Hand-over after the visit to a university cleanroom group

They need a tabletop spin coater for 300 mm silicon wafers. One machine should coat, develop, etch, rinse and dry, because their benches have no room for separate stations. We expect to build 50 a year.

**Process**
- At least 10,000 rpm. With a 300 mm wafer on, from rest to 3,000 rpm within 1 s.
- Photoresist, IPA, TMAH and dilute HF, up to 50 °C. Whatever they wet must stand them.
- Four liquids, each able to land on the wafer's centre and to sweep at least 80 mm outwards.
- Operators want to see the wafer from above while it spins.

**Handling**
- Wafers are loaded by hand with a flat blade 3 mm thick, which goes in level under the wafer's edge.
- Gloves are often wet, so the lid must open and shut under power, only while a key is held, and stop when the key is released. It should open at least 60°, take no more than 10 s either way, and press with no more than 150 N at its front edge.
- The lid must stay locked until the wafer stands still, also when the mains fails.

**Place**
- Bench bay 550 mm wide and 800 mm deep, with a shelf 900 mm above the bench. The machine must fit with its lid open. The operator's controls may stand apart.
- Two people carry it: 60 kg at most.
- Room temperature, indoors.

**Site connections, all at the rear**
- 230 V, 10 A socket.
- Compressed air at 6 bar, vacuum at 60 kPa below atmosphere and nitrogen at 0.3 bar, each on 6 mm tube.
- Gravity drain into a hose of 25.4 mm bore.
- Pump, bottles and dispense valves are theirs and stand elsewhere.

**Design reasoning**

## What the wafer asks of the drive

A 300 mm wafer weighs 0.128 kg, so its inertia is 0.128 × 0.15² / 2 = 0.00144 kg m². With chuck and drive I reckon 0.0019. Reaching 3,000 rpm in 1 s takes 0.0019 × 314 = 0.6 N m. I design for 12,000 rpm, to have speed in hand.

At that speed a wafer 0.3 mm off centre pulls with 0.128 × 0.0003 × 1,257² = 61 N. The bearings must carry that, and the operator must centre the wafer that well.

## Main choices

| Question | Chosen | Alternative, and why it loses |
|---|---|---|
| Where the wafer sits | 4 mm above the deck; the lid's liner catches the spray | Deep in the bowl: a level blade can't get under it without a lift |
| Spindle drive | Servo beside the spindle, belt 40:20 | Servo in line: it stops at 6,000 rpm, and blocks the spindle's lower end, where the vacuum enters |
| Lid movement | Rear hinge | Vertical lift: the wet lid stays over the wafer and drips on it |
| Lid power | Air cylinder, 63 mm bore | 50 mm bore: 35 N m against about 30 of weight |
| Dispensing | Carriage on the lid, nozzles through a slot | Swinging arm: its shaft needs a seal in the wet deck |

## Spindle, belt and vacuum

The motor's 6,000 rpm becomes 12,000 at the spindle. The side-mounted motor leaves the spindle's lower end free for the vacuum seal. Its carbon face runs on a ceramic ring at a mean diameter of 4.5 mm: π × 0.0045 × 200 = 2.8 m/s.

The bearings, a 6003 and a 6002, stand 51.5 mm apart. The wafer is 75 mm above the upper one, which therefore takes 61 × 126.5 / 51.5 = 150 N. A wave spring loads the lower bearing. Nitrogen rises through the housing to a labyrinth under the chuck and keeps liquid out.

A 40:20 step-up makes the load heavy for the motor, which feels it fourfold. The speed control must be tuned slow, at about 10 Hz by estimate.

## Bowl and drain

The bowl's mouth is 354 mm wide. Its floor falls to a round gutter, which drops 1° towards the drain; the drain tube falls 2° to the rear. The bore is at least 19 mm throughout. A tray hangs under the drain's joints, because the power supply lies below them. A trough under the hinge takes what runs off the open lid.

## A heavy lid that stops when told

I estimate lid and dispenser at 14 kg, or 14 × 9.81 × 0.22 = 30 N m when shut. The cylinder pulls π/4 × (63² − 16²) × 0.6 = 1,750 N on a 40 mm lever. The true arm is 33 mm with the lid shut, which gives 58 N m.

For closing, a regulator cuts the air to 2 bar: 623 N × 0.033 m = 21 N m. With the weight, the front edge presses with (21 + 30) / 0.44 = 115 N. Orifices set the pace. A piloted check valve in each port holds the lid when the key is released or a hose bursts.

The cheeks that carry the hinge have crests of 47 mm radius. The lid's lower rear edge follows them within 4 mm, too close for a finger to enter.

## Locked until still

A spring pushes the bolt out; current is needed only to draw it back. The lock gets current only when the drive reports standstill and a separate spindle sensor has been quiet for 4 s, so a broken belt frees nothing. If the full 58 N m pulls against the bolt, 0.48 m from the hinge, it carries 120 N.

## Four liquids through the window

The nozzles stand 14 mm apart on a carriage with 135 mm of travel. All four reach the centre. Outwards they reach 93, 107, 121 and 135 mm. Motor, screw and rail sit in a purged housing on the lid, and a 6 mm rim round the slot keeps their dust from the wafer.

## Pieces, materials and processes at 50 a year

Almost everything is cut from stock. Only the outer shell gets a mould.

| Pieces | Material | Process, and what it asks |
|---|---|---|
| Bowl, collar, drain spigot, lid liner | PTFE | Turned and milled; mostly round forms |
| Lid, hinge block, grip, dispenser housing | PP | Turned or milled; steel inserts for the lid's hinge screws |
| Window | PMP | Milled and polished; HF would etch glass |
| Chuck; its hub | PP; 17-4PH | Turned, pressed together, balanced as one |
| Spindle | 316L | Turned, gun-drilled, seats ground in one holding |
| Spindle housing | Aluminium 6061-T6 | Both bearing seats bored in one chucking |
| Drive plate; base plate | Aluminium 6061-T6; 5052-H32 | Laser-cut, then drilled and tapped; the spindle's hole in the drive plate is bored to H7 |
| Outer shell | PP | Rotation-moulded closed, openings milled; the base plate allows for a wall 3 mm out of place |
| Inner shell | PP sheet, 3 mm | Cut and bent hot, two equal halves |
| Cheeks, rear cover, trough | PP | Routed from plate |
| Lock bolt; catch, hinge shaft | 17-4PH; 316 | Turned |
| Keypad case; stand | ABS; stainless 304 | Milled; laser-cut and bent |

PTFE is more than twice as dense as PP, so it goes only where liquid strikes all the time.

**Bought:** servo motor and drive, belt, pulleys, bearings, cylinder, valves, stepper with screw, rail, solenoid, sensors, power supply, display, emergency stop, fittings and seals.

## Order of assembly

1. Build the spindle in its housing. Fit it and the bowl to the drive plate.
2. Lay the belt round the spindle's pulley. Raise the motor, whose pulley has no flanges, into it and tighten with the jack screw.
3. Wire the open base plate, fit the cylinder, and set the drive plate on its posts.
4. Add rear cover, cheeks and rear panel. Plug in and try the wiring while the sides are open.
5. Fit inner shell, outer shell and lock, then chuck, lid and hinge shaft.

## Check against the brief

Not yet in the model below: centring tool, vibration switch, purge switch, push button for the lid, vacuum reserve, and HF-proof chuck screw with its washer and lined bores. Its release waits for all six.

| Target | Verdict |
|---|---|
| 10,000 rpm | Missed until a vibration switch guards the spindle; then to be tested: 12,000 by gearing, but air drag at speed is only estimated |
| 3,000 rpm in 1 s | Met by calculation: 0.6 N m needed, 1.13 continuous |
| Chemicals to 50 °C | Missed by the chuck's steel screw, which HF attacks, and with IPA until a flow switch guards the dispenser's purge; the rest to be tested by soaking |
| Four liquids, centre and 80 mm | Met: 93 mm for the shortest reach |
| Wafer visible | Met while it spins: from straight above the dispenser hides a strip 79 mm wide, but its front edge stands only 27 mm before the wafer's centre and 115 mm above it. From the front, 30° off the vertical, one looks 115 × tan 30° = 66 mm in under that edge, and the turning wafer brings the rest round |
| 3 mm blade | Met: 4 mm |
| Lid opens 60° | Met: 72° |
| 10 s either way | To be tested; 5 s and 7 s estimated |
| 150 N at front edge | Met by calculation: 115 N; to be measured |
| Stops on release | Not shown: the lid's key is a field on capacitive glass, where water from a glove can pass for a finger. A sprung push button must switch the lid valve's current instead; then to be tested |
| Locked until still | Met by the spring bolt; interlock to be tested |
| 550 × 800 × 900 mm | Met: 470 × 690 × 785 mm, lid open; 110 mm of depth remain for plugs and hose bends |
| 60 kg | Met by estimate: about 50 kg; to be weighed |
| Site connections | Met for the fittings: about 5 A of the socket's 10; 6 mm unions; barbed drain tail. The vacuum's hold is to be tested on a wet chuck: 60,000 × π × 0.065² = 800 N, so 61 N sideways takes a friction of 0.08 |
| 50 a year | Met with these processes; not costed |

These weak spots remain; I accept only those with no remedy beside them:

- No nozzle reaches the wafer's edge, and liquid falls 92 mm from nozzle to wafer.
- The window's slot is open to the dispenser's housing, so only the purge keeps vapour off its drive. IPA vapour could catch fire there: a flow switch must cut the stepper's power when the purge fails. The spinning wafer could still blow vapour up through the slot, so measurements up to full speed must show that the gas in the housing can't burn, and how long it must be flushed before a start. They also give the flow at which the switch must trip; its place in the purge line and its wiring have still to be worked out.
- The chuck's steel screw is exposed to liquid when no wafer lies on it. The controller therefore keeps the dispense valves shut until the vacuum sensor reports a wafer; rinsing the empty bowl then takes a dummy. A drip from a nozzle can still reach the screw, and run through its bore into the steel spindle. This stays open: screw and washer must be of a metal that stands HF, and the steel bores below them lined.
- At 12,000 rpm the wafer must lie within 0.3 mm of centre, closer than the eye can judge unaided. A centring tool therefore comes in the box: a PP plate 3 mm thick, with lines 0.5 mm apart, which lies on a front corner of the deck and reaches in under the wafer's edge. With the vacuum on, the operator turns the wafer once by hand; if its edge wanders by no more than 0.5 mm, it lies within 0.5 / 2 = 0.25 mm of centre. A vibration switch on the spindle housing must stop the run as soon as a misplaced wafer pulls with more than 61 N; its place, its wiring and the reading that stands for 61 N have still to be worked out. A trial must show that the lid holds the pieces of a wafer that breaks at full speed.
- If the mains fails, the wafer coasts down behind a locked lid. Their pump may stop too, and then nothing keeps up the vacuum that holds the wafer. The vacuum line needs a check valve and a tank, whose size has to be worked out from the run-down time and the rotary seal's leakage.

design.py (build123d, millimetres) builds the pieces and their assembly, and ends with product, the parts list, where each made piece names the folder of its shop programs. Its other words: bodies: what moves as one, the first standing still; joins: how the copies of a body hold; joints: a tree, each at 0 in the pose drawn; stops: copies that meet at the end of a range; loops: pins that close a linkage; couples: gears, screws, belts and cables; springs: their two ends; order: each copy with the way it comes from, and how far; show: about six seconds of the product at work; yearly: how many are made in a year; spec: the ratings, loads, sizes and flows of such a product; drives: what moves each axis; tools: tool points with their payload; unit: two parts of one bought reducer or screw; harnesses: wires and cables with their ends, holds and runs, cut to length. Part 1 of 8:

FILE: design.py
"""Tabletop spin coater for 300 mm wafers, with a PTFE chamber, a powered lid and a linear dispenser."""

import functools
import math

from build123d import *


# Frames: the machine's origin is on the floor under the spindle; the lid's is the middle of its underside; the keypad's the middle of its face.

# ---- Threads, fits and seal grooves
PITCH = {3: 0.5, 4: 0.7, 5: 0.8, 6: 1, 8: 1.25, 12: 1.75}  # ISO 261, coarse
CLEARANCE = {3: 3.4, 4: 4.5, 5: 5.5, 6: 6.6, 8: 9}
COUNTERBORE = {3: 6.5, 4: 8, 5: 10, 6: 11, 8: 15}
LARGE_WASHER = {5: (15, 5.3, 1), 6: (18, 6.4, 1.6)}  # ISO 7093: outside, bore, thickness
G18, G18_PITCH, G34, G34_PITCH = 9.73, 0.907, 26.44, 1.814  # G1/8 and G3/4, ISO 228
GLAND_THREAD, GLAND_PITCH = 12, 1.5
LARGE_PITCH, THREAD_MOUTH = 2, 4  # large threads in plastics; they begin under a mouth that is 1 wider, and as deep as their mate's relief
K5, G6, SLIP = 0.005, 0.01, 0.04  # on a shaft's diameter: over, in a bearing; under, in a hub; under, where it slides or turns
CORD, CORD_GROOVE_W, CORD_GROOVE = 2, 2.65, 1.6  # small O-rings, squeezed 20%
THIN_CORD, THIN_GROOVE_W, THIN_GROOVE = 1.5, 2, 1.2

# ---- Shell and deck
HALF_W, HALF_D, CORNER_R, BOW = 235, 225, 115, 6  # a rounded square with bowed sides
CORNER_X, CORNER_Y = HALF_W - CORNER_R - BOW, HALF_D - CORNER_R - BOW
SHELL_Z, SHELL_TOP, SHELL_WALL, SHELL_CHAMFER, SHELL_EDGE = 6, 295, 5, 20, 6
SLOT_Y, SLOT_Z, SLOT_W, SLOT_H = 42, 48, 16, 52  # in the right side; it lets cooling air in
DECK_INSET, DECK_Z, DECK_T, DECK_GAP, DECK_EDGE = 21, 305, 25, 0.5, 3
DECK_CORD, DECK_SEAL_Z, DECK_GROOVE, DECK_GROOVE_END = 4, 292, 2.7, 12.5  # a hollow cord shuts the gap to the shell; its groove runs out behind the lock housing
LUG_W, LUG_H, LUG_IN = 30, 20, 99  # the shell stands on four lugs; their inner radius about the corner's centre
EAR_T, EAR_H, EAR_Y, EAR_Z, EAR_HOLE = 12, 24, 233, 230, 6.6  # two ears, welded on in a jig, hold it down; their holes have play
EAR_LEAD = 1  # lead-in: the shell comes down past the cheeks once all is wired

# ---- Frame
FOOT_H, BASE_T, BASE_INSET, BASE_TAB_W = 12, 6, SHELL_WALL + 3, LUG_W + 6  # the moulded wall may be 3 off its place
BASE_Z = FOOT_H + BASE_T
FEET = [(s * x, y) for x, y in ((135, -178), (135, 178), (75, 335)) for s in (-1, 1)]
PLATE_Z, PLATE_T, PLATE_R, PLATE_TAIL, FITTING_WAY = 205, 10, 92, 345, 17  # drive plate
BOWL_Z = PLATE_Z + PLATE_T
INNER_T, INNER_H, INNER_SLOT, INNER_SEAM = 3, PLATE_Z - BASE_Z - 1, 10, 2  # inner shell; its air slot is too narrow for a finger
POST, POST_Y = 20, 90
POST_X = CORNER_X + PLATE_R - INNER_T - POST / 2
POSTS = [(sx * POST_X, sy * POST_Y) for sx, sy in ((1, 1), (1, -1), (-1, -1), (-1, 1))]
INNER_SCREW_Z = [BASE_Z + INNER_H / 2 + z for z in (-60, 60)]
VENTS_AT, VENT, VENT_PITCH, VENTS = (-20, -155), (60, 6), 14, 11  # in the base plate
SLING_HOLE, SLING_HOLES = 10, [(sx * 165, sy * 155) for sx in (-1, 1) for sy in (-1, 1)]  # the drive plate is lifted with bowl and spindle on it

# ---- Bowl
BOWL_R, BOWL_BODY_R = 177, 188
DOME_R, DOME_Z = 55, 262
GUTTER_R, GUTTER_W, GUTTER_Z, GUTTER_FALL, FLOOR_Z = 160, 20, 235, 1, 241.5  # round-bottomed; it falls 1 degree to its height at the drain
COLLAR_THREAD, COLLAR_TOP, POCKET_Z = 36, 287, 246  # M36 x 2
COLLAR_NECK, COLLAR_RIM_T, COLLAR_ROOF = (19, 23), 3, 9  # the neck's radii; heights over the dome
DRAIN_X, DRAIN_Y, DRAIN_Z, DRAIN_L, DRAIN_FALL = -70, 144, 140, 236, 2  # the tube falls 2 degrees to the rear
DRAIN_HOSE, DRAIN_BORE, DRAIN_THREAD, DRAIN_TUBE = 25.4, 19, 30, 28  # tail for a 1 inch hose; M30 x 2
SUMP_Z = GUTTER_Z - 0.5  # the spigot ends here
SPIGOT_D, SPIGOT_H, SPIGOT_FLATS, SPIGOT_SEAL, COLLAR_SEAL, COLLAR_THREAD_L = 46, 18, 41, 37, 50, 17
SPIGOT_FLATS_H, PTFE_LEAD = 8, 0.7  # with a short lead, all of a PTFE thread bears, and little liquid stands at its tip
INSERT_D, INSERT_L = 12, 15  # steel inserts take the screws of bowl and hinge
ELBOW_W, ELBOW_NUT, ELBOW_REACH, ELBOW_STOP = 40, 34, 37, 20
FLAT_SEAL_D, FLAT_SEAL_T, ELBOW_SEAT, DRAIN_TAIL_L = 24, 2, ELBOW_STOP - 1.6, 28  # the elbow's seals are squeezed 20%
TRAY_Y, TRAY_D, TRAY_MOUTH, TRAY_BODY, TRAY_H, TRAY_RIM_T, TRAY_DEPTH = 153, 96, 76, 72, 20, 6, 12  # drip tray under the drain's joints
HANGER_R, HANGER_L, HANGER_STUD, HANGER_TAP = 43, 90, 8, 12
TROUGH_FRONT, TROUGH_INSIDE, TROUGH_BACK, TROUGH_H, TROUGH_WALL, TROUGH_CORNER = 176, 193, 245, 15, 3, 7  # takes what drips from the open lid
TROUGH_OUTLET, TROUGH_FLOOR, TROUGH_FALL, LONG_ELBOW = (-84, 230), 6, 1.5, 29  # the floor's thickness at the outlet; a long elbow's tube over its seat
SWITCH_AT, SWITCH_D, SWITCH_PITCH, SWITCH_L, SWITCH_DEPTH = (-147, -142), 18, 1, 50, 17  # the lid switch, under the deck
LOCK_LEADS_AT = (75, -184)  # they pass a grommet in the drive plate

# ---- Wafer, chuck and spindle
WAFER_D, WAFER_T = 300, 0.775
CHUCK_D, CHUCK_Z, CHUCK_HUB, CHUCK_SKIRT_Z = 140, DECK_Z + 4, 60, 273
CHUCK_RIM_T, CHUCK_RINGS, CHUCK_GROOVE_W, CHUCK_GROOVE, LABYRINTH_R, LABYRINTH_Z = 5, (20, 35, 50, 64), 2, 1, (17, 25), COLLAR_TOP + 3
NOSE_D, NOSE_Z, NOSE_TOP, NOSE_SEAL_Z, CHUCK_SCREW_Z = 16, 281, 293.5, 287.5, 302.5
FLATS, FLATS_Z = 18, 274  # two flats under the nose drive the chuck; until they have entered, its screw doesn't reach the thread
HUB_D, HUB_KNURL, HUB_TOP, HUB_NECK, WEB_NIP = 30, 0.2, 297, 10, 0.04  # the chuck's steel hub; the washer nips the chuck's web before it stops on the neck
HUB_PIN_D, HUB_PIN_L, HUB_PIN_R, HUB_SEAL = 3, 12, 12.25, 16  # three pins drive the chuck, and keep it centred as it grows with heat and speed
HUB_GROOVE_R = [(HUB_SEAL + THIN_CORD + s * THIN_GROOVE_W) / 2 for s in (-1, 1)]  # the O-ring on the hub's face seals the vacuum
HUB_ROOF, WASHER_Z, WASHER_BORE = NOSE_TOP + 0.5, CHUCK_SCREW_Z - LARGE_WASHER[6][2], LARGE_WASHER[6][0] + 0.5
SPINDLE_D, SPINDLE_BORE, TAIL_D, TAIL_Z = 22, 5, 12, 134
SEAT_D, SEAT_BORE, SEAT_T, SEAT_SUNK, SEAT_PLAY = 10, 3, 3, 2, 0.05  # the face seal's ceramic ring, glued into the tail
FACE_D, FACE_Z = 6, TAIL_Z + SEAT_SUNK - SEAT_T
UPPER_BORE, UPPER_D, UPPER_W, UPPER_RING = 17, 35, 10, 22.8  # 6003, the fixed bearing
LOWER_BORE, LOWER_D, LOWER_W, LOWER_RING = 15, 32, 9, 20.4  # 6002, which floats on the wave spring
LOWER_BEARING_Z, UPPER_BEARING_Z = 178, 229
SPACER_D, SPACER_BORE, SPACER_L = 20, LOWER_BORE + 0.25, UPPER_BEARING_Z - LOWER_BEARING_Z - LOWER_W
HOUSING_D, HOUSING_FLANGE, HOUSING_FLANGE_T, HOUSING_SEAL_Z, PURGE_R, PURGE_D, CAP_T = 60, 88, 11, 223, 24, 4.2, 5
PURGE_WIDE, PURGE_WIDE_L, CAP_RECESS_R, HOUSING_SCREW_R, BOWL_SCREW_R = 5.5, 36, 14.5, 38, 115
HOUSING_Z, HOUSING_TOP = LOWER_BEARING_Z - 5, UPPER_BEARING_Z + UPPER_W
MOTOR_Z, MOTOR_PLATE_T, MOTOR_SLIDE, MOTOR_WAY, PULLEY_Z = 131, 6, 8, 24, 138  # the motor's pulley is flush with its shaft's end
MOTOR_TEETH, SPINDLE_TEETH, BELT_CENTRES = 40, 20, 149.15
PULLEY_HUB_L, PULLEY_FLANGE_T, PULLEY_FACE = 8, 1.5, 17
PULLEY_L = PULLEY_HUB_L + 2 * PULLEY_FLANGE_T + PULLEY_FACE
SPINDLE_PULLEY_HUB, PULLEY_HUB_Z = 23, PULLEY_Z + PULLEY_HUB_L / 2
PICKUP_D, PICKUP_PITCH, PICKUP_L, PICKUP_Y = 5, 0.5, 22, -15.4  # the spindle's sensor; it sees the heads of two screws in the pulley's hub
PICKUP_BLOCK, PICKUP_BLOCK_Y, PICKUP_LEAD_Y, PICKUP_WAY = (26, 10, 11), -29, -51, 6
SPINDLE_SEATS = [  # ground: diameter, from and to; a run-out 2 wide follows each
    (TAIL_D - G6, TAIL_Z + 0.5, PULLEY_Z + PULLEY_L - 2),
    (LOWER_BORE + K5, LOWER_BEARING_Z + 1, UPPER_BEARING_Z - 1.5),
    (UPPER_BORE + K5, UPPER_BEARING_Z + 1.5, HOUSING_TOP - 2),
]
PILLAR_D, PILLARS = 14, [(x, y) for x in (-170, 25) for y in (-48, 48)]
MOTOR_PLATE_X, MOTOR_PLATE_L, MOTOR_PLATE_W = -74, 244, 114
GUARD_T, GUARD_R, GUARD_Z, GUARD_TOP, GUARD_GAP, GUARD_SCREW_X, GUARD_SCREW_Y = 1.5, 2, MOTOR_Z - 3, PLATE_Z - 2, 0.5, 80, -44
GUARD_NOTCH_Z, GUARD_NOTCH_L, GUARD_NOTCH_W, GUARD_VENT, GUARD_VENT_PITCH, GUARD_VENTS = HOUSING_Z - 10, 27, 10, (36, 5), 12, 9
TENSIONER_X, TENSIONER_T, TENSIONER_W, TENSIONER_H = -96, 12, 36, 10
SOCKET_D, SOCKET_Z, SOCKET_TOP, SOCKET_SCREW_Z = 20, 112, FACE_Z - 3, 119  # rotary vacuum seal
SOCKET_SLOT_W, SOCKET_SLOT_L, SOCKET_SLOT_X, STEM_D, STEM_Z, STEM_SEAL_Z = 3.2, 16, 7.5, 8, 92, 96
STEM_RING, STEM_GROOVE_W, STEM_GROOVE = (5, 1.5), 2, 1.35  # squeezed only 10%, so that the socket slides and follows its seat
SEAL_HOUSING_Z, SEAL_HOUSING_R, SEAL_PORT_L, SEAL_SPRING_Z = 82, 16, 6, 101
SEAL_PILOT, SEAL_FLANGE_R, SEAL_FLANGE_Z, SEAL_SCREW_R = 40, 32, MOTOR_Z - 6, 26  # belt and pulley are changed through the pilot's bore
SEAL_SPRING_WIRE, SEAL_SPRING_D, SEAL_SPRING_COILS, SEAL_SPRING_FREE = 0.8, 11, 4, 22  # 9 N, against the vacuum on the stem and the O-ring's drag

# ---- Trap, outside on the right cheek, where a hand unscrews its jar
TRAP_X, TRAP_Y, TRAP_Z, TRAP_H, TRAP_W = 155, 268, 128, 70, 58
JAR_D, JAR_H, JAR_THREAD, JAR_NECK, JAR_SEAL = 48, 60, 42, 14, 45  # M42 x 2
TRAP_ROOF, WING_D, WING_T, WING_H = TRAP_Z + JAR_NECK + 3, 40, 8, 12
DIP_D, DIP_BORE, DIP_L, DIP_THREAD, DIP_THREAD_L = 10, 3, 26, 8, 16
TRAP_PORT_Y, TRAP_IN_Z, TRAP_OUT_Z, TRAP_BORE = 9, TRAP_Z + 42, TRAP_Z + 58, 5  # the ports are in its back
TRAP_WAY, TRAP_WAY_Z = 44, TRAP_IN_Z + 7  # their hole in the cheek

# ---- Lid
LID_T, LID_EDGE, LID_FRONT, LID_BACK = 120, 5, -202, 199  # flats for the grip and the hinge block
LINER_R, LINER_BORE, LIP_H, LINER_FLANGE_Z = 176, 168, 7, 98
LINER_SEAL, LINER_SEAL_Z, LINER_GROOVE, LINER_GROOVE_W = (345, 4), 12, 3.2, 4.8  # shuts the gap between liner and lid
SEAL_R, SEAL_CORD, SEAL_WALL, SEAL_MOUTH, SEAL_GROOVE, SEAL_FLANK = 182.5, 5, 0.5, 4.3, 4, 30
SEAL_FLOOR, SEAL_PICK = SEAL_MOUTH + 2 * SEAL_GROOVE * math.tan(math.radians(SEAL_FLANK)), 9
DOVETAIL = [(SEAL_R - SEAL_MOUTH / 2, 0), (SEAL_R + SEAL_MOUTH / 2, 0), (SEAL_R + SEAL_FLOOR / 2, SEAL_GROOVE, 0.8), (SEAL_R - SEAL_FLOOR / 2, SEAL_GROOVE, 0.8)]  # keeps the seal in
WINDOW_R, WINDOW_RIM_R, WINDOW_Z, WINDOW_RIM_T, WINDOW_SEAL_R = 148, 165, 106, 7, 156.5
RING_R, RING_SCREW_R, WINDOW_GROOVE_R, WINDOW_GROOVE = 190, 183, (WINDOW_SEAL_R - 2, WINDOW_SEAL_R + 2), 2.4
WINDOW_CORD, COAMING_T, COAMING_H = 3, 2.5, 6  # a rim round the nozzles' slot keeps the drive's dust from the wafer
LID_LAND, LID_RELIEF_R, LID_LEAD_IN, LID_LEAD_R, LID_MOUTH_R = 18, LINER_R + 1.2, 15, 2, 0.5  # the liner's seal comes from above, free of the wall as far as a lead-in to ISO 3601-2
LID_LEAD_TOP = LID_LAND + (LID_RELIEF_R - LINER_R) / math.tan(math.radians(LID_LEAD_IN))
LID_BORE = [(0, 0), (LINER_R, 0), (LINER_R, LID_LAND, LID_LEAD_R), (LID_RELIEF_R, LID_LEAD_TOP, LID_LEAD_R), (LID_RELIEF_R, LINER_FLANGE_Z, LID_MOUTH_R),
            (RING_R, LINER_FLANGE_Z), (RING_R, LID_T), (0, LID_T)]
LID_INSERT_DRILL = 19  # so deep, the drill's point leaves a wall of 1.6 to the bore

# ---- Lock housing and grip: the grip's tongue laps over the housing's front, and the bolt enters the catch in the tongue's back
LATCH_R, LATCH_EDGE, LATCH_SCREW_X = 52, 5, 36
RIDGE_ROOT = 0.1  # each has an upright ridge between two finger hollows; its ends run out so far under the face
LOCK_FRONT, LOCK_CENTRE_Z, LOCK_TOP, LOCK_CORNER, LOCK_SCREW_Z, LOCK_RIDGE, LOCK_RIDGE_EDGE, LEDGE_Z = -241, 295, DECK_Z - 0.5, 8, 287, -258, 4, 283
GRIP_FRONT, GRIP_TOP, GRIP_CORNER, GRIP_RIDGE, GRIP_RIDGE_EDGE = -250, 66, 28, -278, 6
TONGUE_Y, TONGUE_Z = LOCK_FRONT - 1.5, -20
GRIP_SCREW_Z, LATCH_HEAD = 25, 7  # with grip and lock housing unscrewed, the shell lifts off over the shut lid
BOLT_Z, BOLT_D, BOLT_PLAY = 296, 6, 0.16
SOLENOID_D, SOLENOID_L, SOLENOID_BORE, BOLT_STROKE, PLUNGER_D, PLUNGER_STUD = 24, 30, 24.25, 6, 10, 4
SOLENOID_DROP, SOLENOID_SUNK, PLUNGER_L = 8.5, 13, 20  # the solenoid lies under the bolt's axis, with its back in the deck
TAB_W, TAB_T, TAB_WAY, PLUNGER_BORE = 6.4, 4, 8.4, 11  # the bolt's tab takes the plunger, and ends the stroke
WIPER, WIPER_BACK, WIPER_GROOVE_W, WIPER_GROOVE, GUIDE_MOUTH = (4, 1), 9, 1.5, 0.9, 0.3  # a lightly squeezed O-ring on the bolt, so far behind its nose
LEAD_IN, BOLT_BEVEL_H, TONGUE_RAMP_H = 30, 5.5, 4.2  # bevel and ramp, at that angle from the upright, push a sprung bolt back
BOLT_BEVEL, TONGUE_RAMP = (high * math.tan(math.radians(LEAD_IN)) for high in (BOLT_BEVEL_H, TONGUE_RAMP_H))
RELEASE_D = 2.5  # without power, a pin through the tongue frees the lid
BOLT_Y, SOLENOID_Z = LID_FRONT + SOLENOID_SUNK - SOLENOID_L, BOLT_Z - SOLENOID_DROP
BOLT_L, GUIDE_Y = BOLT_Y - LOCK_FRONT, BOLT_Y - TAB_T - BOLT_STROKE  # drawn back, the bolt is flush
SENSOR_D, SENSOR_L, SENSOR_BORE, SENSOR_Y, SENSOR_GAP, SENSOR_SCREW_Z = 4, 25, 4.1, BOLT_Y - 8.5, 0.5, 270  # it sees the tab only when the bolt is right out
SENSOR_WAY, SENSOR_WAY_L, SENSOR_BORE_L, SENSOR_LEAD_Z = 6, 20, 42, 251
CATCH_D, CATCH_PRESS, CATCH_BORE, CATCH_L = 11, 0.2, 8.5, 6
LOCK_SEAL_X, LOCK_SEAL_TOP, LOCK_SEAL_BEND = 44, 302.5, 8  # a cord arches over solenoid and screws, between lock housing and deck

# ---- Hinge and rear housing
HINGE_Y, HINGE_Z, HINGE_D, HINGE_BOSS, HINGE_FLAT, HINGE_FLAT_W = 237, 275, 16, 18, 2, 12
LID_ANGLE, LID_MAX = 45, 72
CHEEK_IN, CHEEK_T, CHEEK_FRONT, CHEEK_TOP = 100, 20, 215, 300
KNUCKLE_R, KNUCKLE_FRONT, KNUCKLE_BACK, KNUCKLE_Z = 47, 201.5, 259, 293  # the cheek's crest follows the lid's rear edge within 4, too close for a finger; behind it a finger keeps 25, ISO 13854
CHEEK_OUT = CHEEK_IN + CHEEK_T
SHELL_OPENING = CHEEK_OUT + 1
BLOCK_BACK, BLOCK_TOP, HINGE_SET_X, WASHER_T = 227, 75, 55, {5: 1, 8: 1.6}
BLOCK_HALF, BLOCK_FRONT, BLOCK_Z, BLOCK_EDGE = CHEEK_IN - 1.8, HALF_D - DECK_INSET + 2, 0.5, 4  # it clears the deck, and floats 1.6 between the bushes' flanges, 0.6 at 60 C
REAR_Y, PANEL_T, COVER_T, COVER_HALF = 363, 2, 10, CHEEK_IN - 0.5
LEVER_R, LEVER_W, LEVER_T, FORK_W, FORK_GAP, FORK_FLOOR, PIN_D, EYE_R = 40, 70, 10, 35, 14.4, 15, 10, 12
RAM_Y, RAM_Z, EYE_H, EYE_T, RAM_SHUT = 275, 80, 28, 10, 171.5  # cylinder's pivot; eye to eye with the rod in, which leaves the shut lid 3 of stroke in hand
RAM_STROKE, RAM_OPENING_X, RAM_OPENING, ROD_SLOT = 50, 17, (126, 92, 8), (32, 21)
CABLE_BAY = (40, 30, 6)  # in that opening's rear corner: the lid cable passes well clear of the cut edge
WELL, WELL_Y, WELL_DEPTH, WELL_WALL = (80, 60, 8), RAM_Y + 4, 12, 3  # in the rear cover; it leaves a finger 25 under the open lid's lever, ISO 13854
RAM_FOOT_L, RAM_FOOT_H, RAM_FOOT_TOP_L, RAM_FOOT_TOP = 50, 26, 22, RAM_Z + 13
FAN_SLOT, FAN_SLOT_XS = 5, range(-32, 33, 8)
FAN_AT, INLET_AT = (0, 165), (70, 60)  # x, z on the rear panel
UNIONS_AT = [(82, 132), (82, 159), (82, 105)]  # vacuum, nitrogen, air
LEAKS_AT, UNION_D, UNION_L, PANEL_SOCKET_D, PANEL_PLAY = [(-46, 76), (TROUGH_OUTLET[0], 176)], 14, 20, 16, 0.2  # outlets of drip tray and trough; threads in the panel's holes
SOCKETS_AT, USB_AT, SOCKET_L = [(-78, 70), (-78, 98)], (-78, 42), 12  # emergency stop; dispense relays and pedal; the sockets' threads
PAD_SOCKET_AT, PAD_SOCKET_D, PAD_PLUG_H, PAD_PLUG_ARM = (-46, 46), 10, 19, 24  # the keypad's M8 connector
STATION_AT, STOP_PLUG_H, STOP_PLUG_ARM = (-190, 275), 26, 28  # the emergency stop stands apart, on a lead that reaches the keypad

# ---- Dispenser, on the lid
CARRIAGE_X, CARRIAGE_MIN, CARRIAGE_MAX = 70, -21, 114
NOZZLE_XS, NOZZLE_D, NOZZLE_TIP, NOZZLE_HEAD, NOZZLE_PORT = (-21, -7, 7, 21), 6, 97, 12, 10
NOZZLE_THREAD, NOZZLE_BORE = (9, 21), 2  # M8, from and to this depth in the holder
SCREW_Y, SCREW_Z, STEPPER_X = 16, 143, -68
RAIL_X, OVERRUN = (CARRIAGE_MIN + CARRIAGE_MAX) / 2, 2  # so far beyond its travel, the holder meets its stop, or the housing's end
BOX_HALF, BOX_END, BOX_FRONT, BOX_BACK, BOX_WALL = 155, 10, -22, 44, 8
BOX_TOP, BOX_FOOT, BOX_FOOT_T, BOX_COVER_T, BOX_CORNER, PANE_T = 206, 20, 10, 5, 8, 4
HOLDER_L, HOLDER_H, HOLDER_FRONT, HOLDER_BACK = 58, 30, -15, 31
HOLDER_TOP = SCREW_Z + HOLDER_H / 2
MEDIA_AT, MEDIA_THREAD, MEDIA_UNION_L = [(y, z) for z in (183, 197) for y in (37, 23)], 8, 14
BOX_PURGE_AT, COVER_PURGE_AT, PURGE_CLIP_X = (-90, 178), (-62, 354), -58  # the purge line's unions in housing and rear cover
PURGE_UNION_H, PURGE_UNION_ARM = 10, 14  # the one in the rear cover is an elbow that faces the hinge
CABLE_LOOP_R, CABLE_LOOP_Z, CABLE_LOOP_PITCH, CABLE_LOOP_FRONT = 48, 277, 40, (HINGE_Y + 40, HINGE_Z)  # the slack of the dispenser's cable is one loop behind the hinge
HOSE_PITCH, HOSE_ZS, HOSE_GUIDE_L, HOSE_GUIDE_TOP = 4.5, (196.5, 201), 8, BOX_TOP - 1.5  # the four liquid lines roll in level loops, two by two, between a comb and an arm
COMB_X, COMB_T, COMB_Z, COMB_SCREW_ZS = 0, 10, 177, (181, 189)  # on the back wall
ARM_X, ARM_FOOT_X, ARM_SCREW_XS = -64, -10, (-24, -15)  # on the carriage, from its middle
ARM_FRONT, ARM_W, ARM_STEP, ARM_T, ARM_R = BOX_FRONT + 1.5, 14, 8, 10, 4  # it steps over the stepper's mount
COMB_YS, ARM_YS = ([middle + side * s * HOSE_PITCH / 2 for s in (-1, 1)] for middle, side in ((BOX_BACK - COMB_T / 2, 1), (ARM_FRONT + COMB_T / 2, -1)))  # inner loop, outer loop
GASKET_T, BOX_Z, MOUNT_T, MOUNT_H = 3, LID_T + 2, 8, 43  # the housing's feet let the foam be squeezed by a third
HOME_Y, HOME_D, HOME_L = -9, 5, 25
STOP_L, STOP_STUD, STOP_Z = CARRIAGE_MIN - OVERRUN - HOLDER_L / 2 - STEPPER_X - MOUNT_T, 8, SCREW_Z + 10

# ---- Keypad
PAD_W, PAD_H, PAD_R, PAD_T, PAD_RIM, PAD_FLOOR, PAD_EDGE, PAD_BEVEL, GLASS_T = 290, 183, 29, 18, 3.5, 3, 2, 8, 2
DISPLAY_W, DISPLAY_H, DISPLAY_UP = 207, 110, 3
PAD_X, PAD_Y, PAD_Z, PAD_TILT, PAD_TURN = 16, -308, 105.5, 50, -9
STAND_W, STAND_T, STAND_R, STAND_FRONT, STAND_BACK, STAND_TOP, PAD_LEDGE = 130, 2.5, 3, -14, 124, 36, 14  # the stand's sole reaches in under the shell
STAND_GAP, STAND_GAP_Y, STAND_CORNER = 30, 55, 6  # the cable's slot in the sole
PAD_CABLE_Y, STAND_PAD_H = 50, 2
DISPLAY_SOCKET, DISPLAY_SOCKET_WALL, DISPLAY_SOCKET_AT = (14, 7, 8), 0.7, (28, 46, -10.5)  # JST XH, on the controller's edge; the middle of its mouth
STAND_PADS = [(x, y) for x in (-52, 52) for y in (-3, 117)]

# ---- Electrics and valves
DRIVE_X, DRIVE_Y, DRIVE_Z, BRACKET_T, BRACKET_R, BRACKET_FOOT = -94, -100, 49, 3, 4, 30
SUPPLY_AT, BOARD_AT, RESISTOR_AT = (-85, 122), (95, 125), (158, -35)
RESISTOR_L, RESISTOR_W, RESISTOR_H, RESISTOR_FOOT, RESISTOR_HOLES, RESISTOR_NOSE = 65, 47, 24, 3.5, (37, 35), 3
BOARD_L, BOARD_W, BOARD_R, BOARD_T, STANDOFF_H = 130, 90, 3, 1.6, 12
BOARD_HOLES = [(x, s * y) for x, y in ((-60, 40), (0, 28), (60, 40)) for s in (-1, 1)]
PLUGS = {  # on the control board: x, y and poles
    "24 V": (-57, 8, 2), "bolt sensor": (-57, -4, 3), "contactor": (-57, -15, 2), "vacuum sensor": (57, -24, 3), "spindle sensor": (-57, 19.5, 3),
    "lid switch": (-48.5, -38, 4), "lock": (-36, -38, 2), "vacuum valve": (-25, -38, 2), "nitrogen valve": (-14, -38, 2), "keypad": (2.5, -38, 4), "servo": (33, -38, 8),
    "USB": (-46, 38, 4), "stop": (-35.25, 38, 2), "relays": (-15.75, 38, 10), "fan": (3, 38, 2), "lid up": (14.5, 38, 5), "lid down": (26.5, 38, 2), "dispenser": (42, 38, 6),
}
LID_VALVE_AT, GAS_VALVES_AT = (60, 140), [(80, -10), (135, 5)]  # vacuum, nitrogen
GAS_VALVE_W, GAS_VALVE_H, GAS_VALVE_HOLES, GAS_LEAD_R, GAS_LEAD_Z = 32, 20, 25, 11, 46
PILOT_Z, TEE_L, STREET_TEE_L = 32, 34, 27  # over their seats: the check valve's pilot port, and the tees' straight ends
AIR_TUBE, AIR_LOOP_ZS = 4, (121, 114)  # the hoses to the swinging cylinder; two of them hang in loops, down to these heights
ELBOW_ARM, FITTING_L = 21, 19  # to the mouths of push-in elbows and straight fittings
RAM_SWITCH, RAM_SWITCH_Z = (5.2, 25, 4.5), 30  # in the cylinder's front groove, where its lead is far from the fan
DIN_X, DIN_Y, DIN_L = -68, 26, 84  # rail for contactor and terminals
EARTH_AT, PANEL_BOND_AT, PANEL_EARTH_AT, PLATE_EARTH_AT, M4_NUT = (70, 280), (0, 325), (35, 40), (178, 130), (4, 7, 3.2)  # the drive plate's stud has its mate right under it

# ---- What holds the wiring
MOTOR_CABLE_D, ENCODER_CABLE_D, CONTROL_CABLE_D, LID_CABLE_D, PAD_CABLE_D, STOP_CABLE_D, SWITCH_CABLE_D, COIL_CABLE_D = 6.9, 6.6, 6.8, 6.1, 4.8, 5, 4.8, 4.1
SENSOR_CABLE_D, GAS_TUBE, MEDIA_TUBE = 3.3, 6, 3
STRIP_L = 25  # a jacket, or a bundle, goes on so far past its last hold
DUCT_W, DUCT_WALL, DUCT_L, CROSS_DUCT_L, DUCT_PITCH = 25, 1.2, 200, 85, 12.5  # only mains wires lie in the ducts
MAINS_DUCT_AT, CROSS_DUCT_AT, MAINS_CLIP_AT = (10, 109.5), (30, -13), (30, 255)
CLIP_T, CLIP_LEGS, CLIP_W, CLIP_REACH = 1.2, 2.6, 10, 8  # P-clips; from the cable's side to the screw
TWIN_BORE = 7
TWIN_PITCH = TWIN_BORE + 2 * CLIP_REACH  # of a clip for two cables
SADDLE, SADDLE_FLOOR, STICKER, TIE_SLOT = (16, 10, 7), 2, (12.5, 12.5, 4), (5, 2)  # tie mounts, screwed and self-adhesive
LONG_POST, SHORT_POST, POST_STUD, POST_TAP = 60, 30, 6, 10  # hexagon standoffs M4 carry clips and mounts
SERVO_POSTS_AT, DROP_POST_AT, TRAP_POST_AT = [(x, -162) for x in (-95, 10, 115)], (62, 50), (128, 108)  # under the drive plate
COIL_POST_AT, LOOM_POSTS_AT, SCREEN_POST_AT = (42, 208), [(x, 190) for x in (-15, 65)], (79, 235)  # on the base plate
SWITCH_CLIP_XS, LOCK_TIE_AT, DECK_TIE_AT, PICKUP_TIES_AT = (-90, 0), (72, -155), (58, -70), [(38, y) for y in (-15, 45)]
TRAP_TIES_AT, TRAP_TIE_TURN = [(168, y) for y in (35, -62)], 30
PURGE_TIES_AT = [(108, 50, 0), (30, 97, 90), (-35, 208, -50), (-58, 290, 0)]  # with their turns
CONTROL_CLIPS_AT = [(115, y) for y in (-30, 25)]
LOOM_CLIP_AT, STEPPER_CLIP_AT, HOSE_TIE_AT = (275, 98), (311, 146), (225, 132)  # y and z on the cheeks
FAN_TIE_AT, RAM_TIE_AT, EARTH_TIE_Z = (-32, 95), (27, 52), 110  # x and z on the rear panel, and on the cylinder; on the right rear post
GROMMET_D, GROMMET_BORE, GROMMET_LIP, GROMMET_BEAD = 14, 6, 2, 0.6
HANK_AT, HANK_R, HANK_TURNS, HANK_FALL = (-135, 450), 55, 3, (66, 40, 18)  # the emergency stop's lead; its heights as it comes down
COVER_GLAND_AT, BOX_SOCKET_X, BOX_PLUG_Z, BOX_PLUG_L = (55, 315), -130, 4, 42
LID_CABLE_R, LID_CLIP_TURNS, LID_TIE_R, LID_TIE_TURN, HINGE_CLIP_X, HINGE_CLIP_Z, PURGE_CLIP_Z = 160, [(108, -8), (82, 30)], 180, (116, -100), 48, 50, 41  # round the window; and each clip's own turn

# ---- Bought: servo motor
MOTOR_W = 80  # flange square
MOTOR_BOLTS = 90  # bolt circle, four holes at 45 degrees
MOTOR_HOLE = 6  # clear hole
MOTOR_SPIGOT = 70  # spigot diameter h7
MOTOR_SPIGOT_H = 3  # spigot height
MOTOR_FLANGE_T = 7.5  # flange thickness
MOTOR_SHAFT = 19  # shaft diameter h6
MOTOR_SHAFT_L = 35  # shaft length from the flange's face
MOTOR_KEY = 6  # key width
MOTOR_TAP = 6  # centre thread
MOTOR_L = 100  # length behind the flange's face
ENCODER_W = 56  # encoder cover, width
MOTOR_SOCKET_ZS = (-50, -71)  # M12 sockets for power and encoder, from the flange's face
MOTOR_SOCKET_Y = 55  # their mouths, from the shaft

# ---- Bought: servo drive
DRIVE_W = 50  # width
DRIVE_H = 168  # height
DRIVE_D = 170  # depth
DRIVE_HOLES = 156  # holes apart upright
DRIVE_HOLE = 5  # screw hole
DRIVE_SINK = 51  # depth of the heat sink
DRIVE_FRONT = DRIVE_D - 2  # the face that has the sockets
DRIVE_SOCKETS = {  # x and y on that face; width, length, depth
    "mains": (-10, 24, 15, 16, 8), "brake": (-10, -4, 15, 11, 8), "motor": (-10, -40, 15, 21, 8),
    "control": (10, 12, 12, 32, 7), "service": (10, -24, 6.9, 11.9, 13), "encoder": (10, -56, 6.9, 11.9, 13),  # the last two are RJ45, IEC 60603-7
}
SCREEN_CLAMP_L = 52  # the motor cable's screen clamp reaches so far before that face

# ---- Bought: timing belt, HTD 5M
BELT_PITCH = 5  # tooth pitch
BELT_W = 15  # belt width
BELT_TEETH = 90  # teeth in the whole loop
BELT_BACK = 1.168  # back of the belt, outside the pitch line
BELT_LAND = 0.572  # land between the teeth, inside the pitch line
BELT_TOOTH = [[0.58, 1.942], [1.069, 1.608], [1.436, 0.969], [1.8, 0]]  # half a tooth's outline: along the belt from its middle, depth below the land

# ---- Bought: spindle lock nut
LOCK_NUT_D = 15  # thread
LOCK_NUT_OD = 25  # outside diameter
LOCK_NUT_FACE = 21  # diameter of the pressing face
LOCK_NUT_B = 8  # width
LOCK_NUT_SLOT = 3  # slot width
LOCK_NUT_DEEP = 2  # slot depth
LOCK_NUT_GRUB = 4  # locking screws' thread

# ---- Bought: wave spring
WAVE_OD = 31.6  # outer diameter
WAVE_ID = 26.4  # inner diameter
WAVE_T = 0.4  # sheet thickness
WAVE_HIGH = 1.6

# ---- Bought: lid cylinder, ISO 21287
RAM_W = 75.5  # body, both ways
RAM_L = 99  # body length
RAM_HOLES = 56.5  # fixing holes apart, both ways
RAM_THREAD = 8  # thread in both ends of the fixing holes
RAM_HOLE = 6.8  # fixing hole between the threads, for a long screw one size smaller
ROD_D = 16  # rod diameter
ROD_FLATS = 13  # across the rod's flats
ROD_SHOULDER = 8  # rod's shoulder before the body, rod in
ROD_THREAD = 10  # rod's thread
ROD_THREAD_L = 16  # depth of the rod's inside thread
RAM_PORT = 8.2  # ports from the body's ends
RAM_PILOT = 12  # centring hole in the rear face, 2 deep

# ---- Bought: rod end, ISO 12240-4
ROD_END_D = 10  # bore in the ball (H7)
ROD_END_TH = 10  # thread
ROD_END_PITCH = 1.5  # thread pitch
ROD_END_B = 14  # ball width
ROD_END_C = 10.5  # eye width
ROD_END_HEAD = 28  # eye diameter
ROD_END_BALL = 19.05  # ball diameter
ROD_END_H = 48  # ball's centre to the end of the stud
ROD_END_TL = 29  # thread length

# ---- Bought: hinge bush
BUSH_BORE = 16  # shaft diameter
BUSH_OD = 18  # housing bore
BUSH_L = 17  # length in all, flange included
BUSH_FLANGE = 24  # flange diameter
BUSH_T = 1  # flange thickness
BUSH_CH = 0.8  # length of the lead-in outside

# ---- Bought: stepper with lead screw, NEMA 17
STEPPER_W = 42.3  # side of the square flange
STEPPER_L = 40  # body length behind the flange's face
STEPPER_HOLES = 31  # pitch of the four screw holes
STEPPER_HOLE = 3  # tapped screw hole's thread
STEPPER_DEEP = 4.5  # depth of the screw hole
STEPPER_PILOT = 22  # centring boss's diameter
STEPPER_PILOT_H = 2  # centring boss's height
LEAD_SCREW_D = 8  # screw's outer diameter
LEAD_SCREW_L = 200  # screw's length from the flange's face
STEPPER_FRONT = 8  # front end cap's thickness
STEPPER_REAR = 9  # rear end cap's thickness
STEPPER_CHAMFER = 4.5  # chamfer of the four corners
STEPPER_SOCKET_Z = STEPPER_REAR * 0.6 - STEPPER_L  # JST PH socket in the rear cap
LEAD_NUT_D = 22  # nut flange's diameter
LEAD_NUT_T = 3.5  # nut flange's thickness
LEAD_NUT_BARREL = 10.2  # nut barrel's diameter
LEAD_NUT_L = 15  # nut's whole length
LEAD_NUT_HOLES = 16  # circle of the nut's four screw holes
LEAD_NUT_HOLE = 3.5  # nut's screw hole

# ---- Bought: profile rail and its runner
RAIL_L = 180  # rail length; cut to order
RAIL_W = 12  # rail width
RAIL_H = 8  # rail height
RAIL_WAIST = 10  # rail width between the ball tracks
RAIL_PITCH = 25  # rail holes' pitch
RAIL_END = 5  # least distance from a rail hole to the rail's end
RUNNER_TOP = 13  # height from the rail's underside to the carriage's top
RUNNER_Z = 3  # carriage's height above the rail's underside
RUNNER_W = 27  # carriage width
RUNNER_L = 34.7  # carriage length over its end caps
RUNNER_BLOCK = 21.7  # length of its steel block
RUNNER_HOLES_X = 15  # carriage holes' pitch along the rail
RUNNER_HOLES_Y = 20  # carriage holes' pitch across
RUNNER_THREAD = 3  # carriage holes' thread
RUNNER_THREAD_L = 3.5  # carriage holes' thread depth

# ---- Bought: lid valve
VALVE_DEEP = 8  # thread depth
VALVE_BODY = 80  # length of the metal body
VALVE_TALL = 27  # the body, from port face to port face
VALVE_W = 18  # thickness
VALVE_OUTLETS = [-9.5, 9.5]  # outlets A and B along x
VALVE_SUPPLY = 0  # supply P along x
VALVE_EXHAUSTS = [-16, 16]  # exhausts R and S along x
VALVE_PILOT = 12  # length of the pilot block by the coil
VALVE_COVER = 12  # length of the block at the other end
VALVE_COIL = 26  # coil, length and height
VALVE_COILS = [1, -1]  # coils: 1 at +x, -1 at -x
VALVE_HOLE = 3.3  # mounting hole
VALVE_HX = 8  # mounting holes, each side of the middle
VALVE_HY = -9  # mounting holes, from the spool's axis towards the outlets; negative towards the supply
VALVE_GLAND = (65.5, 27.5, 25)  # mouth of a coil plug's gland

# ---- Bought: power supply
SUPPLY_L = 129  # length
SUPPLY_W = 97  # width
SUPPLY_H = 30  # height
SUPPLY_HOLES = [[-52.5, -38.5], [-52.5, 38.5], [52.5, -38.5], [52.5, 38.5]]  # threaded holes in the base, x and y
SUPPLY_THREAD = 3  # their thread
SUPPLY_SCREW_IN = 3  # how deep a screw may enter the base
SUPPLY_ENDS = 7  # screw terminals
SUPPLY_PITCH = 9.5  # terminals, centre to centre
SUPPLY_STEP = 17  # length of the terminals' end
SUPPLY_VENTS = [12, 10]  # ventilation holes along and across
SUPPLY_VENT_X = -8.5  # middle of the ventilation holes

# ---- Bought: fan
FAN_W = 80  # side of the square frame
FAN_T = 25  # depth of the frame
FAN_HOLES = 71.5  # pitch of the four screw holes
FAN_HOLE = 4.3  # screw hole
FAN_FLANGE_T = 4  # thickness of each of the two flanges
FAN_BORE = 76.4  # air duct's inner diameter
FAN_HUB = 35  # rotor hub's diameter
FAN_BLADES = 7  # blades
FAN_ARMS = 4  # struts that hold the motor
FAN_ARM = 3  # depth of the struts
FAN_WIRE = 1.4  # lead's outer diameter
FAN_LEAD_Y = -FAN_W / 2 - 12  # so far the leads are part of the fan

# ---- Bought: foot
FOOT_D = 25  # diameter at the product
FOOT_SOLE = 21  # diameter at the floor
FOOT_HOLE = 5.3  # hole for the screw
FOOT_SINK = 11  # recess for the screw's head
FOOT_SEAT = 3.4  # from the product to the face under the screw's head
FOOT_WASHER = 12.6  # washer's outside diameter

# ---- Bought: ring terminal M4
EYELET_T = 0.8  # ring thickness

# ---- Bought: circlip, DIN 471
CIRCLIP_T = 1.5  # ring thickness
CIRCLIP_LUG = 4.7  # height of the lugs, across the ring
CIRCLIP_B = 3.2  # ring's width opposite the gap
CIRCLIP_HOLE = 2  # plier holes
CIRCLIP_WIDE = 4  # width of a lug, along the ring
CIRCLIP_GROOVE = 26.6  # groove diameter
CIRCLIP_SLOT = 1.6  # groove width
CIRCLIP_GAP = 4.2  # gap between the lugs, fitted

# ---- Bought: emergency stop station
STATION_W = 68  # box, square
STATION_H = 53  # box height, without the button
STATION_ENTRY_Z = 13.5  # height of the cable's gland
STATION_HEAD = 40  # mushroom head diameter
STATION_HEAD_H = 19  # head height
STATION_RISE = 39  # head's top above the box

# ---- Bought: mains parts
INLET_CUT = (27.5, 47.5)  # IEC C14 with switch and fuse
INLET_L, INLET_TABS = 24, [(-7, -15.5), (7, -15.5), (0, -11.5)]  # live, neutral, earth
DIN_W, DIN_BASE, DIN_H, DIN_T = 35, 27, 7.5, 1  # EN 60715 top-hat rail
CONTACTOR, END_STOP = (45, 58, 51, 35, 73), (6, 45, 20, 30, 28)  # along the rail; body and front, each across and high
CLAMP_DEPTH, POLE_XS, COIL_CLAMPS_AT, COIL_CLAMP_PITCH = 6, (12, 0), (12, 63), 8  # the contactor's clamps: live and neutral; x and z of A1 and A2
TERMINAL, TERMINAL_ENTRIES, TERMINAL_ENTRY_D = (5.2, 60.5, 29), (-22, 14, 25), 4  # three push-in clamps, entered from above
GLAND_H, GLAND_L, PAD_GLAND_L, GLAND_NUT_T = 22, 8, 6, 3  # the keypad's gland has a short thread, which leaves the cores room under the display

LOW, HIGH = (Align.CENTER, Align.CENTER, Align.MIN), (Align.CENTER, Align.CENTER, Align.MAX)
FACING = {"+z": (0, 0, 0), "-z": (180, 0, 0), "+x": (0, 90, 0), "-x": (0, -90, 0), "+y": (-90, 0, 0), "-y": (90, 0, 0)}


def seat(x, y, z, facing="+z"):
    """The place of a screw or fitting whose head looks that way."""
    return Location((x, y, z), FACING[facing])


def both_sides(*half):
    """The corners of an outline's right half, and their mirror images."""
    return [*half, *[(-x, *rest) for x, *rest in reversed(half)]]


def ring_of(radius, count, start=0):
    return [(radius * math.cos(a), radius * math.sin(a)) for a in (math.radians(start + 360 * k / count) for k in range(count))]


# ======== Places ========

LID = Pos(0, HINGE_Y, HINGE_Z) * Rot(-LID_ANGLE, 0, 0) * Pos(0, -HINGE_Y, DECK_Z - HINGE_Z)
STAND = Pos(PAD_X, PAD_Y, 0) * Rot(0, 0, PAD_TURN)
PAD_ON_STAND = Pos(0, 0, PAD_Z) * Rot(PAD_TILT, 0, 0)
PAD = STAND * PAD_ON_STAND
LUGS = [Pos(sx * CORNER_X, sy * CORNER_Y, BASE_Z) * Rot(0, 0, math.degrees(math.atan2(sy, sx))) for sx in (-1, 1) for sy in (-1, 1)]
EARS = [Pos(0, 0, EAR_Z) * Rot(0, turn, 0) for turn in (180, 0)]  # the left one is the right one upside down
INNER_SHELLS = [Pos(0, 0, BASE_Z), Pos(0, 0, BASE_Z + INNER_H) * Rot(0, 180, 0)]  # the left half is the right one upside down
LID_VALVE = Pos(*LID_VALVE_AT, PLATE_Z) * Rot(0, 180, 0)
GUARDS = [Pos(MOTOR_PLATE_X, 0, 0) * Rot(0, 0, turn) for turn in (0, 180)]
GUARD_HOLES = [seat(MOTOR_PLATE_L / 2 + GUARD_T, GUARD_SCREW_Y, MOTOR_Z + MOTOR_PLATE_T / 2, "+x"),
               *[seat(s * GUARD_SCREW_X, MOTOR_PLATE_W / 2 + GUARD_T, MOTOR_Z + MOTOR_PLATE_T / 2, "+y") for s in (-1, 1)]]
GAS_VALVES = [seat(x, y, PLATE_Z, "-z") * Rot(0, 0, 90) for x, y in GAS_VALVES_AT]
TRAP_PORTS = [seat(CHEEK_OUT, TRAP_Y + s * TRAP_PORT_Y, z, "-x") for s, z in ((-1, TRAP_IN_Z), (1, TRAP_OUT_Z), (1, TRAP_IN_Z))]  # from the spindle, to the valve, sensor
TRAP_ELBOWS = [place * Rot(0, 0, -90) for place in TRAP_PORTS[:2]]
DIP_SEAT, TRAP_RISER = [seat(TRAP_X, TRAP_Y + s * TRAP_PORT_Y, TRAP_ROOF, "-z") for s in (-1, 1)]
TRAP_DRILLINGS = [(DIP_SEAT, TRAP_IN_Z - TRAP_ROOF + 4), (TRAP_RISER, TRAP_OUT_Z - TRAP_ROOF + 4)]  # up from the jar's socket, so deep
STEPPER = seat(STEPPER_X, SCREW_Y, SCREW_Z, "+x")
HOLDER_LEFT = CARRIAGE_X - HOLDER_L / 2
PANEL_Y = REAR_Y + PANEL_T
DRAIN_LINE = Pos(DRAIN_X, DRAIN_Y, DRAIN_Z) * Rot(-90 - DRAIN_FALL, 0, 0)  # its z runs down the tube
DRAIN_EXIT = (DRAIN_X, DRAIN_Z - (REAR_Y + PANEL_T / 2 - DRAIN_Y) * math.tan(math.radians(DRAIN_FALL)))
CIRCLIP_ZS = (REAR_Y - DRAIN_Y - 1 - CIRCLIP_SLOT, PANEL_Y - DRAIN_Y + 1)  # on that line; the rear panel takes the push and pull of the drain hose
TROUGH_ELBOW, TROUGH_SLOPE = seat(*TROUGH_OUTLET, BOWL_Z, "-z") * Rot(0, 0, -90), Pos(*TROUGH_OUTLET, BOWL_Z + TROUGH_FLOOR) * Rot(0, -TROUGH_FALL, 0)
GUTTER = Rot(0, 0, math.degrees(math.atan2(DRAIN_Y, DRAIN_X))) * Pos(GUTTER_R, 0, GUTTER_Z + GUTTER_W / 2) * Rot(0, GUTTER_FALL, 0) * Pos(-GUTTER_R, 0, 0)  # its x points at the drain


def lever_eye(opened):
    """y and z of the lever's pin, which lies level with the hinge at half the lid's travel."""
    a = math.radians(LID_MAX / 2 - opened)
    return HINGE_Y + LEVER_R * math.cos(a), HINGE_Z + LEVER_R * math.sin(a)


def ram_length(opened):
    return math.dist(lever_eye(opened), (RAM_Y, RAM_Z))


EYE_Y, EYE_Z = lever_eye(LID_ANGLE)
RAM = Pos(0, RAM_Y, RAM_Z) * Rot(math.degrees(math.atan2(RAM_Y - EYE_Y, EYE_Z - RAM_Z)), 0, 0)
RAM_OUT = ram_length(LID_ANGLE) - RAM_SHUT
RAM_BODY = RAM * Pos(0, 0, EYE_H) * Rot(0, 0, 90)
ROD_END = RAM * Pos(0, 0, RAM_SHUT + RAM_OUT) * Rot(0, 0, 90)
THROTTLES = [RAM * seat(RAM_W / 2, 0, EYE_H + z, "+x") * Rot(0, 0, turn) for z, turn in ((RAM_PORT, -90), (RAM_L - RAM_PORT, 0))]  # shuts, opens
END_SWITCH = RAM * seat(0, RAM_SWITCH[2] - RAM_W / 2, EYE_H + RAM_SWITCH_Z, "-y")
CLEVIS_PINS = [seat(FORK_W / 2, RAM_Y, RAM_Z, "+x"), seat(FORK_W / 2, EYE_Y, EYE_Z, "+x")]
VACUUM_ELBOW, PURGE_ELBOW = seat(0, 0, SEAL_HOUSING_Z, "-z"), seat(PURGE_R, 0, HOUSING_Z, "-z") * Rot(0, 0, 60)
TRAY = Pos(DRAIN_X, TRAY_Y, PLATE_Z - HANGER_L)
HANGERS, TRAY_ELBOW = [TRAY * Pos(x, y) for x, y in ring_of(HANGER_R, 3, 30)], TRAY * Rot(0, 0, 65) * seat(0, 0, -TRAY_H, "-z")
HANGER_SEATS = [place * seat(0, 0, HANGER_L, "-z") for place in HANGERS]
AIR_TEES = [LID_VALVE * seat(x, VALVE_TALL / 2, VALVE_W / 2, "+y") * Rot(0, 0, -90) for x in reversed(VALVE_OUTLETS)]  # shuts, opens
REGULATOR, PILOT_ELBOW = [tee * Pos(0, 0, STREET_TEE_L) for tee in AIR_TEES]
VACUUM_PORT, TRAP_PORT, NITROGEN_PORT, PURGE_PORT = [valve * seat(s * GAS_VALVE_W / 2, 0, GAS_VALVE_H / 2, way) for valve in GAS_VALVES for s, way in ((-1, "-x"), (1, "+x"))]
VALVE_FITTINGS, NITROGEN_TEE = [VACUUM_PORT, TRAP_PORT, NITROGEN_PORT], PURGE_PORT * Rot(0, 0, 180)
AIR_ELBOW, *SILENCERS = [LID_VALVE * seat(x, -VALVE_TALL / 2, VALVE_W / 2, "-y") * Rot(0, 0, 90) for x in (VALVE_SUPPLY, *VALVE_EXHAUSTS)]
GROMMETS_AT = [SWITCH_AT, LOCK_LEADS_AT]
SWITCH_SEAT, DRAIN_SEAT = seat(*SWITCH_AT, DECK_Z - DECK_T, "-z"), seat(DRAIN_X, DRAIN_Y, BOWL_Z, "-z")
HOME_SWITCH, HOME_NUT, CARRIAGE_STOP = seat(STEPPER_X - 11, HOME_Y, SCREW_Z, "+x"), seat(STEPPER_X + MOUNT_T, HOME_Y, SCREW_Z, "+x"), seat(STEPPER_X + MOUNT_T, HOME_Y, STOP_Z, "+x")
SOLENOID_SEAT, BOLT_SEAT = [seat(0, LID_FRONT, z, "+y") for z in (SOLENOID_Z, BOLT_Z)]
SOLENOID_POCKET, CATCH_SEAT = seat(0, LID_FRONT, SOLENOID_Z, "-y"), seat(0, TONGUE_Y, BOLT_Z - DECK_Z, "+y")
BOLT_SENSOR, SENSOR_MOUTH = seat(0, SENSOR_Y, SOLENOID_Z - TAB_W / 2 - SENSOR_GAP, "-z"), seat(0, SENSOR_Y, LOCK_CENTRE_Z - LATCH_R, "-z")
HUB_PINS = [seat(x, y, HUB_TOP) for x, y in ring_of(HUB_PIN_R, 3, 45)]
PICKUP, PICKUP_NUT = [seat(0, y, PULLEY_HUB_Z, "-y") for y in (PICKUP_Y, PICKUP_BLOCK_Y - PICKUP_BLOCK[1] / 2)]
LID_TAG, HOME_MAGNET = (seat(*SWITCH_AT, 0, "-z"), 6), (seat(HOLDER_LEFT, HOME_Y, SCREW_Z, "-x"), 4)  # face and thread
BOX_UNIONS = [*[seat(BOX_HALF, y, z, "+x") for y, z in MEDIA_AT], seat(BOX_PURGE_AT[0], BOX_BACK + BOX_WALL, BOX_PURGE_AT[1], "+y")]  # four liquids, and nitrogen to purge the housing
COVER_UNION = seat(*COVER_PURGE_AT, BOWL_Z + COVER_T) * Rot(0, 0, -90)
SIDES = ((-1, "-x"), (1, "+x"))
SQUARE = [(sx, sy) for sx in (-1, 1) for sy in (-1, 1)]
DIN_ROW = [END_STOP, CONTACTOR, TERMINAL, TERMINAL, TERMINAL, END_STOP]  # live, neutral, earth
DIN_WIDTHS = [device[0] for device in DIN_ROW]
DIN_PLACES = [Pos(DIN_X + sum(DIN_WIDTHS[:k]) + (w - sum(DIN_WIDTHS)) / 2, DIN_Y, BASE_Z + DIN_H) for k, w in enumerate(DIN_WIDTHS)]
BASE_EARTH, PANEL_BOND, PLATE_BOND = [seat(*at, BASE_Z) for at in (EARTH_AT, PANEL_BOND_AT, PLATE_EARTH_AT)]
PANEL_EARTH, PLATE_EARTH = seat(PANEL_EARTH_AT[0], REAR_Y, PANEL_EARTH_AT[1], "-y"), seat(*PLATE_EARTH_AT, PLATE_Z, "-z")
EARTH_NUTS = [stud * Pos(0, 0, k * (M4_NUT[2] + EYELET_T))  # each ring has a nut of its own
              for stud, rings in ((BASE_EARTH, 2), (PANEL_EARTH, 1), (PANEL_BOND, 1), (PLATE_BOND, 1), (PLATE_EARTH, 1)) for k in range(rings + 1)]
BOX_SOCKET = seat(BOX_SOCKET_X, BOX_BACK + BOX_WALL, SCREW_Z, "+y")
BOX_PLUG = LID * BOX_SOCKET * Pos(0, 0, BOX_PLUG_Z)
DISPLAY_MOUTH = seat(*DISPLAY_SOCKET_AT, "+y")
PAD_GLAND, COVER_GLAND = PAD * seat(0, PAD_CABLE_Y, -PAD_T, "-z"), seat(*COVER_GLAND_AT, BOWL_Z + COVER_T)
MOTOR_CASE, DRIVE = Pos(-BELT_CENTRES, 0, MOTOR_Z) * Rot(0, 0, 180), seat(DRIVE_X, DRIVE_Y, DRIVE_Z, "+x")  # the motor's sockets face the free front corner
FAN_SEAT, INLET = seat(FAN_AT[0], REAR_Y, FAN_AT[1], "-y"), seat(INLET_AT[0], PANEL_Y, INLET_AT[1], "+y") * Rot(0, 0, 180)
STOP_SOCKET, SIGNAL_SOCKET, USB_SOCKET = [seat(x, PANEL_Y, z, "+y") for x, z in (*SOCKETS_AT, USB_AT)]
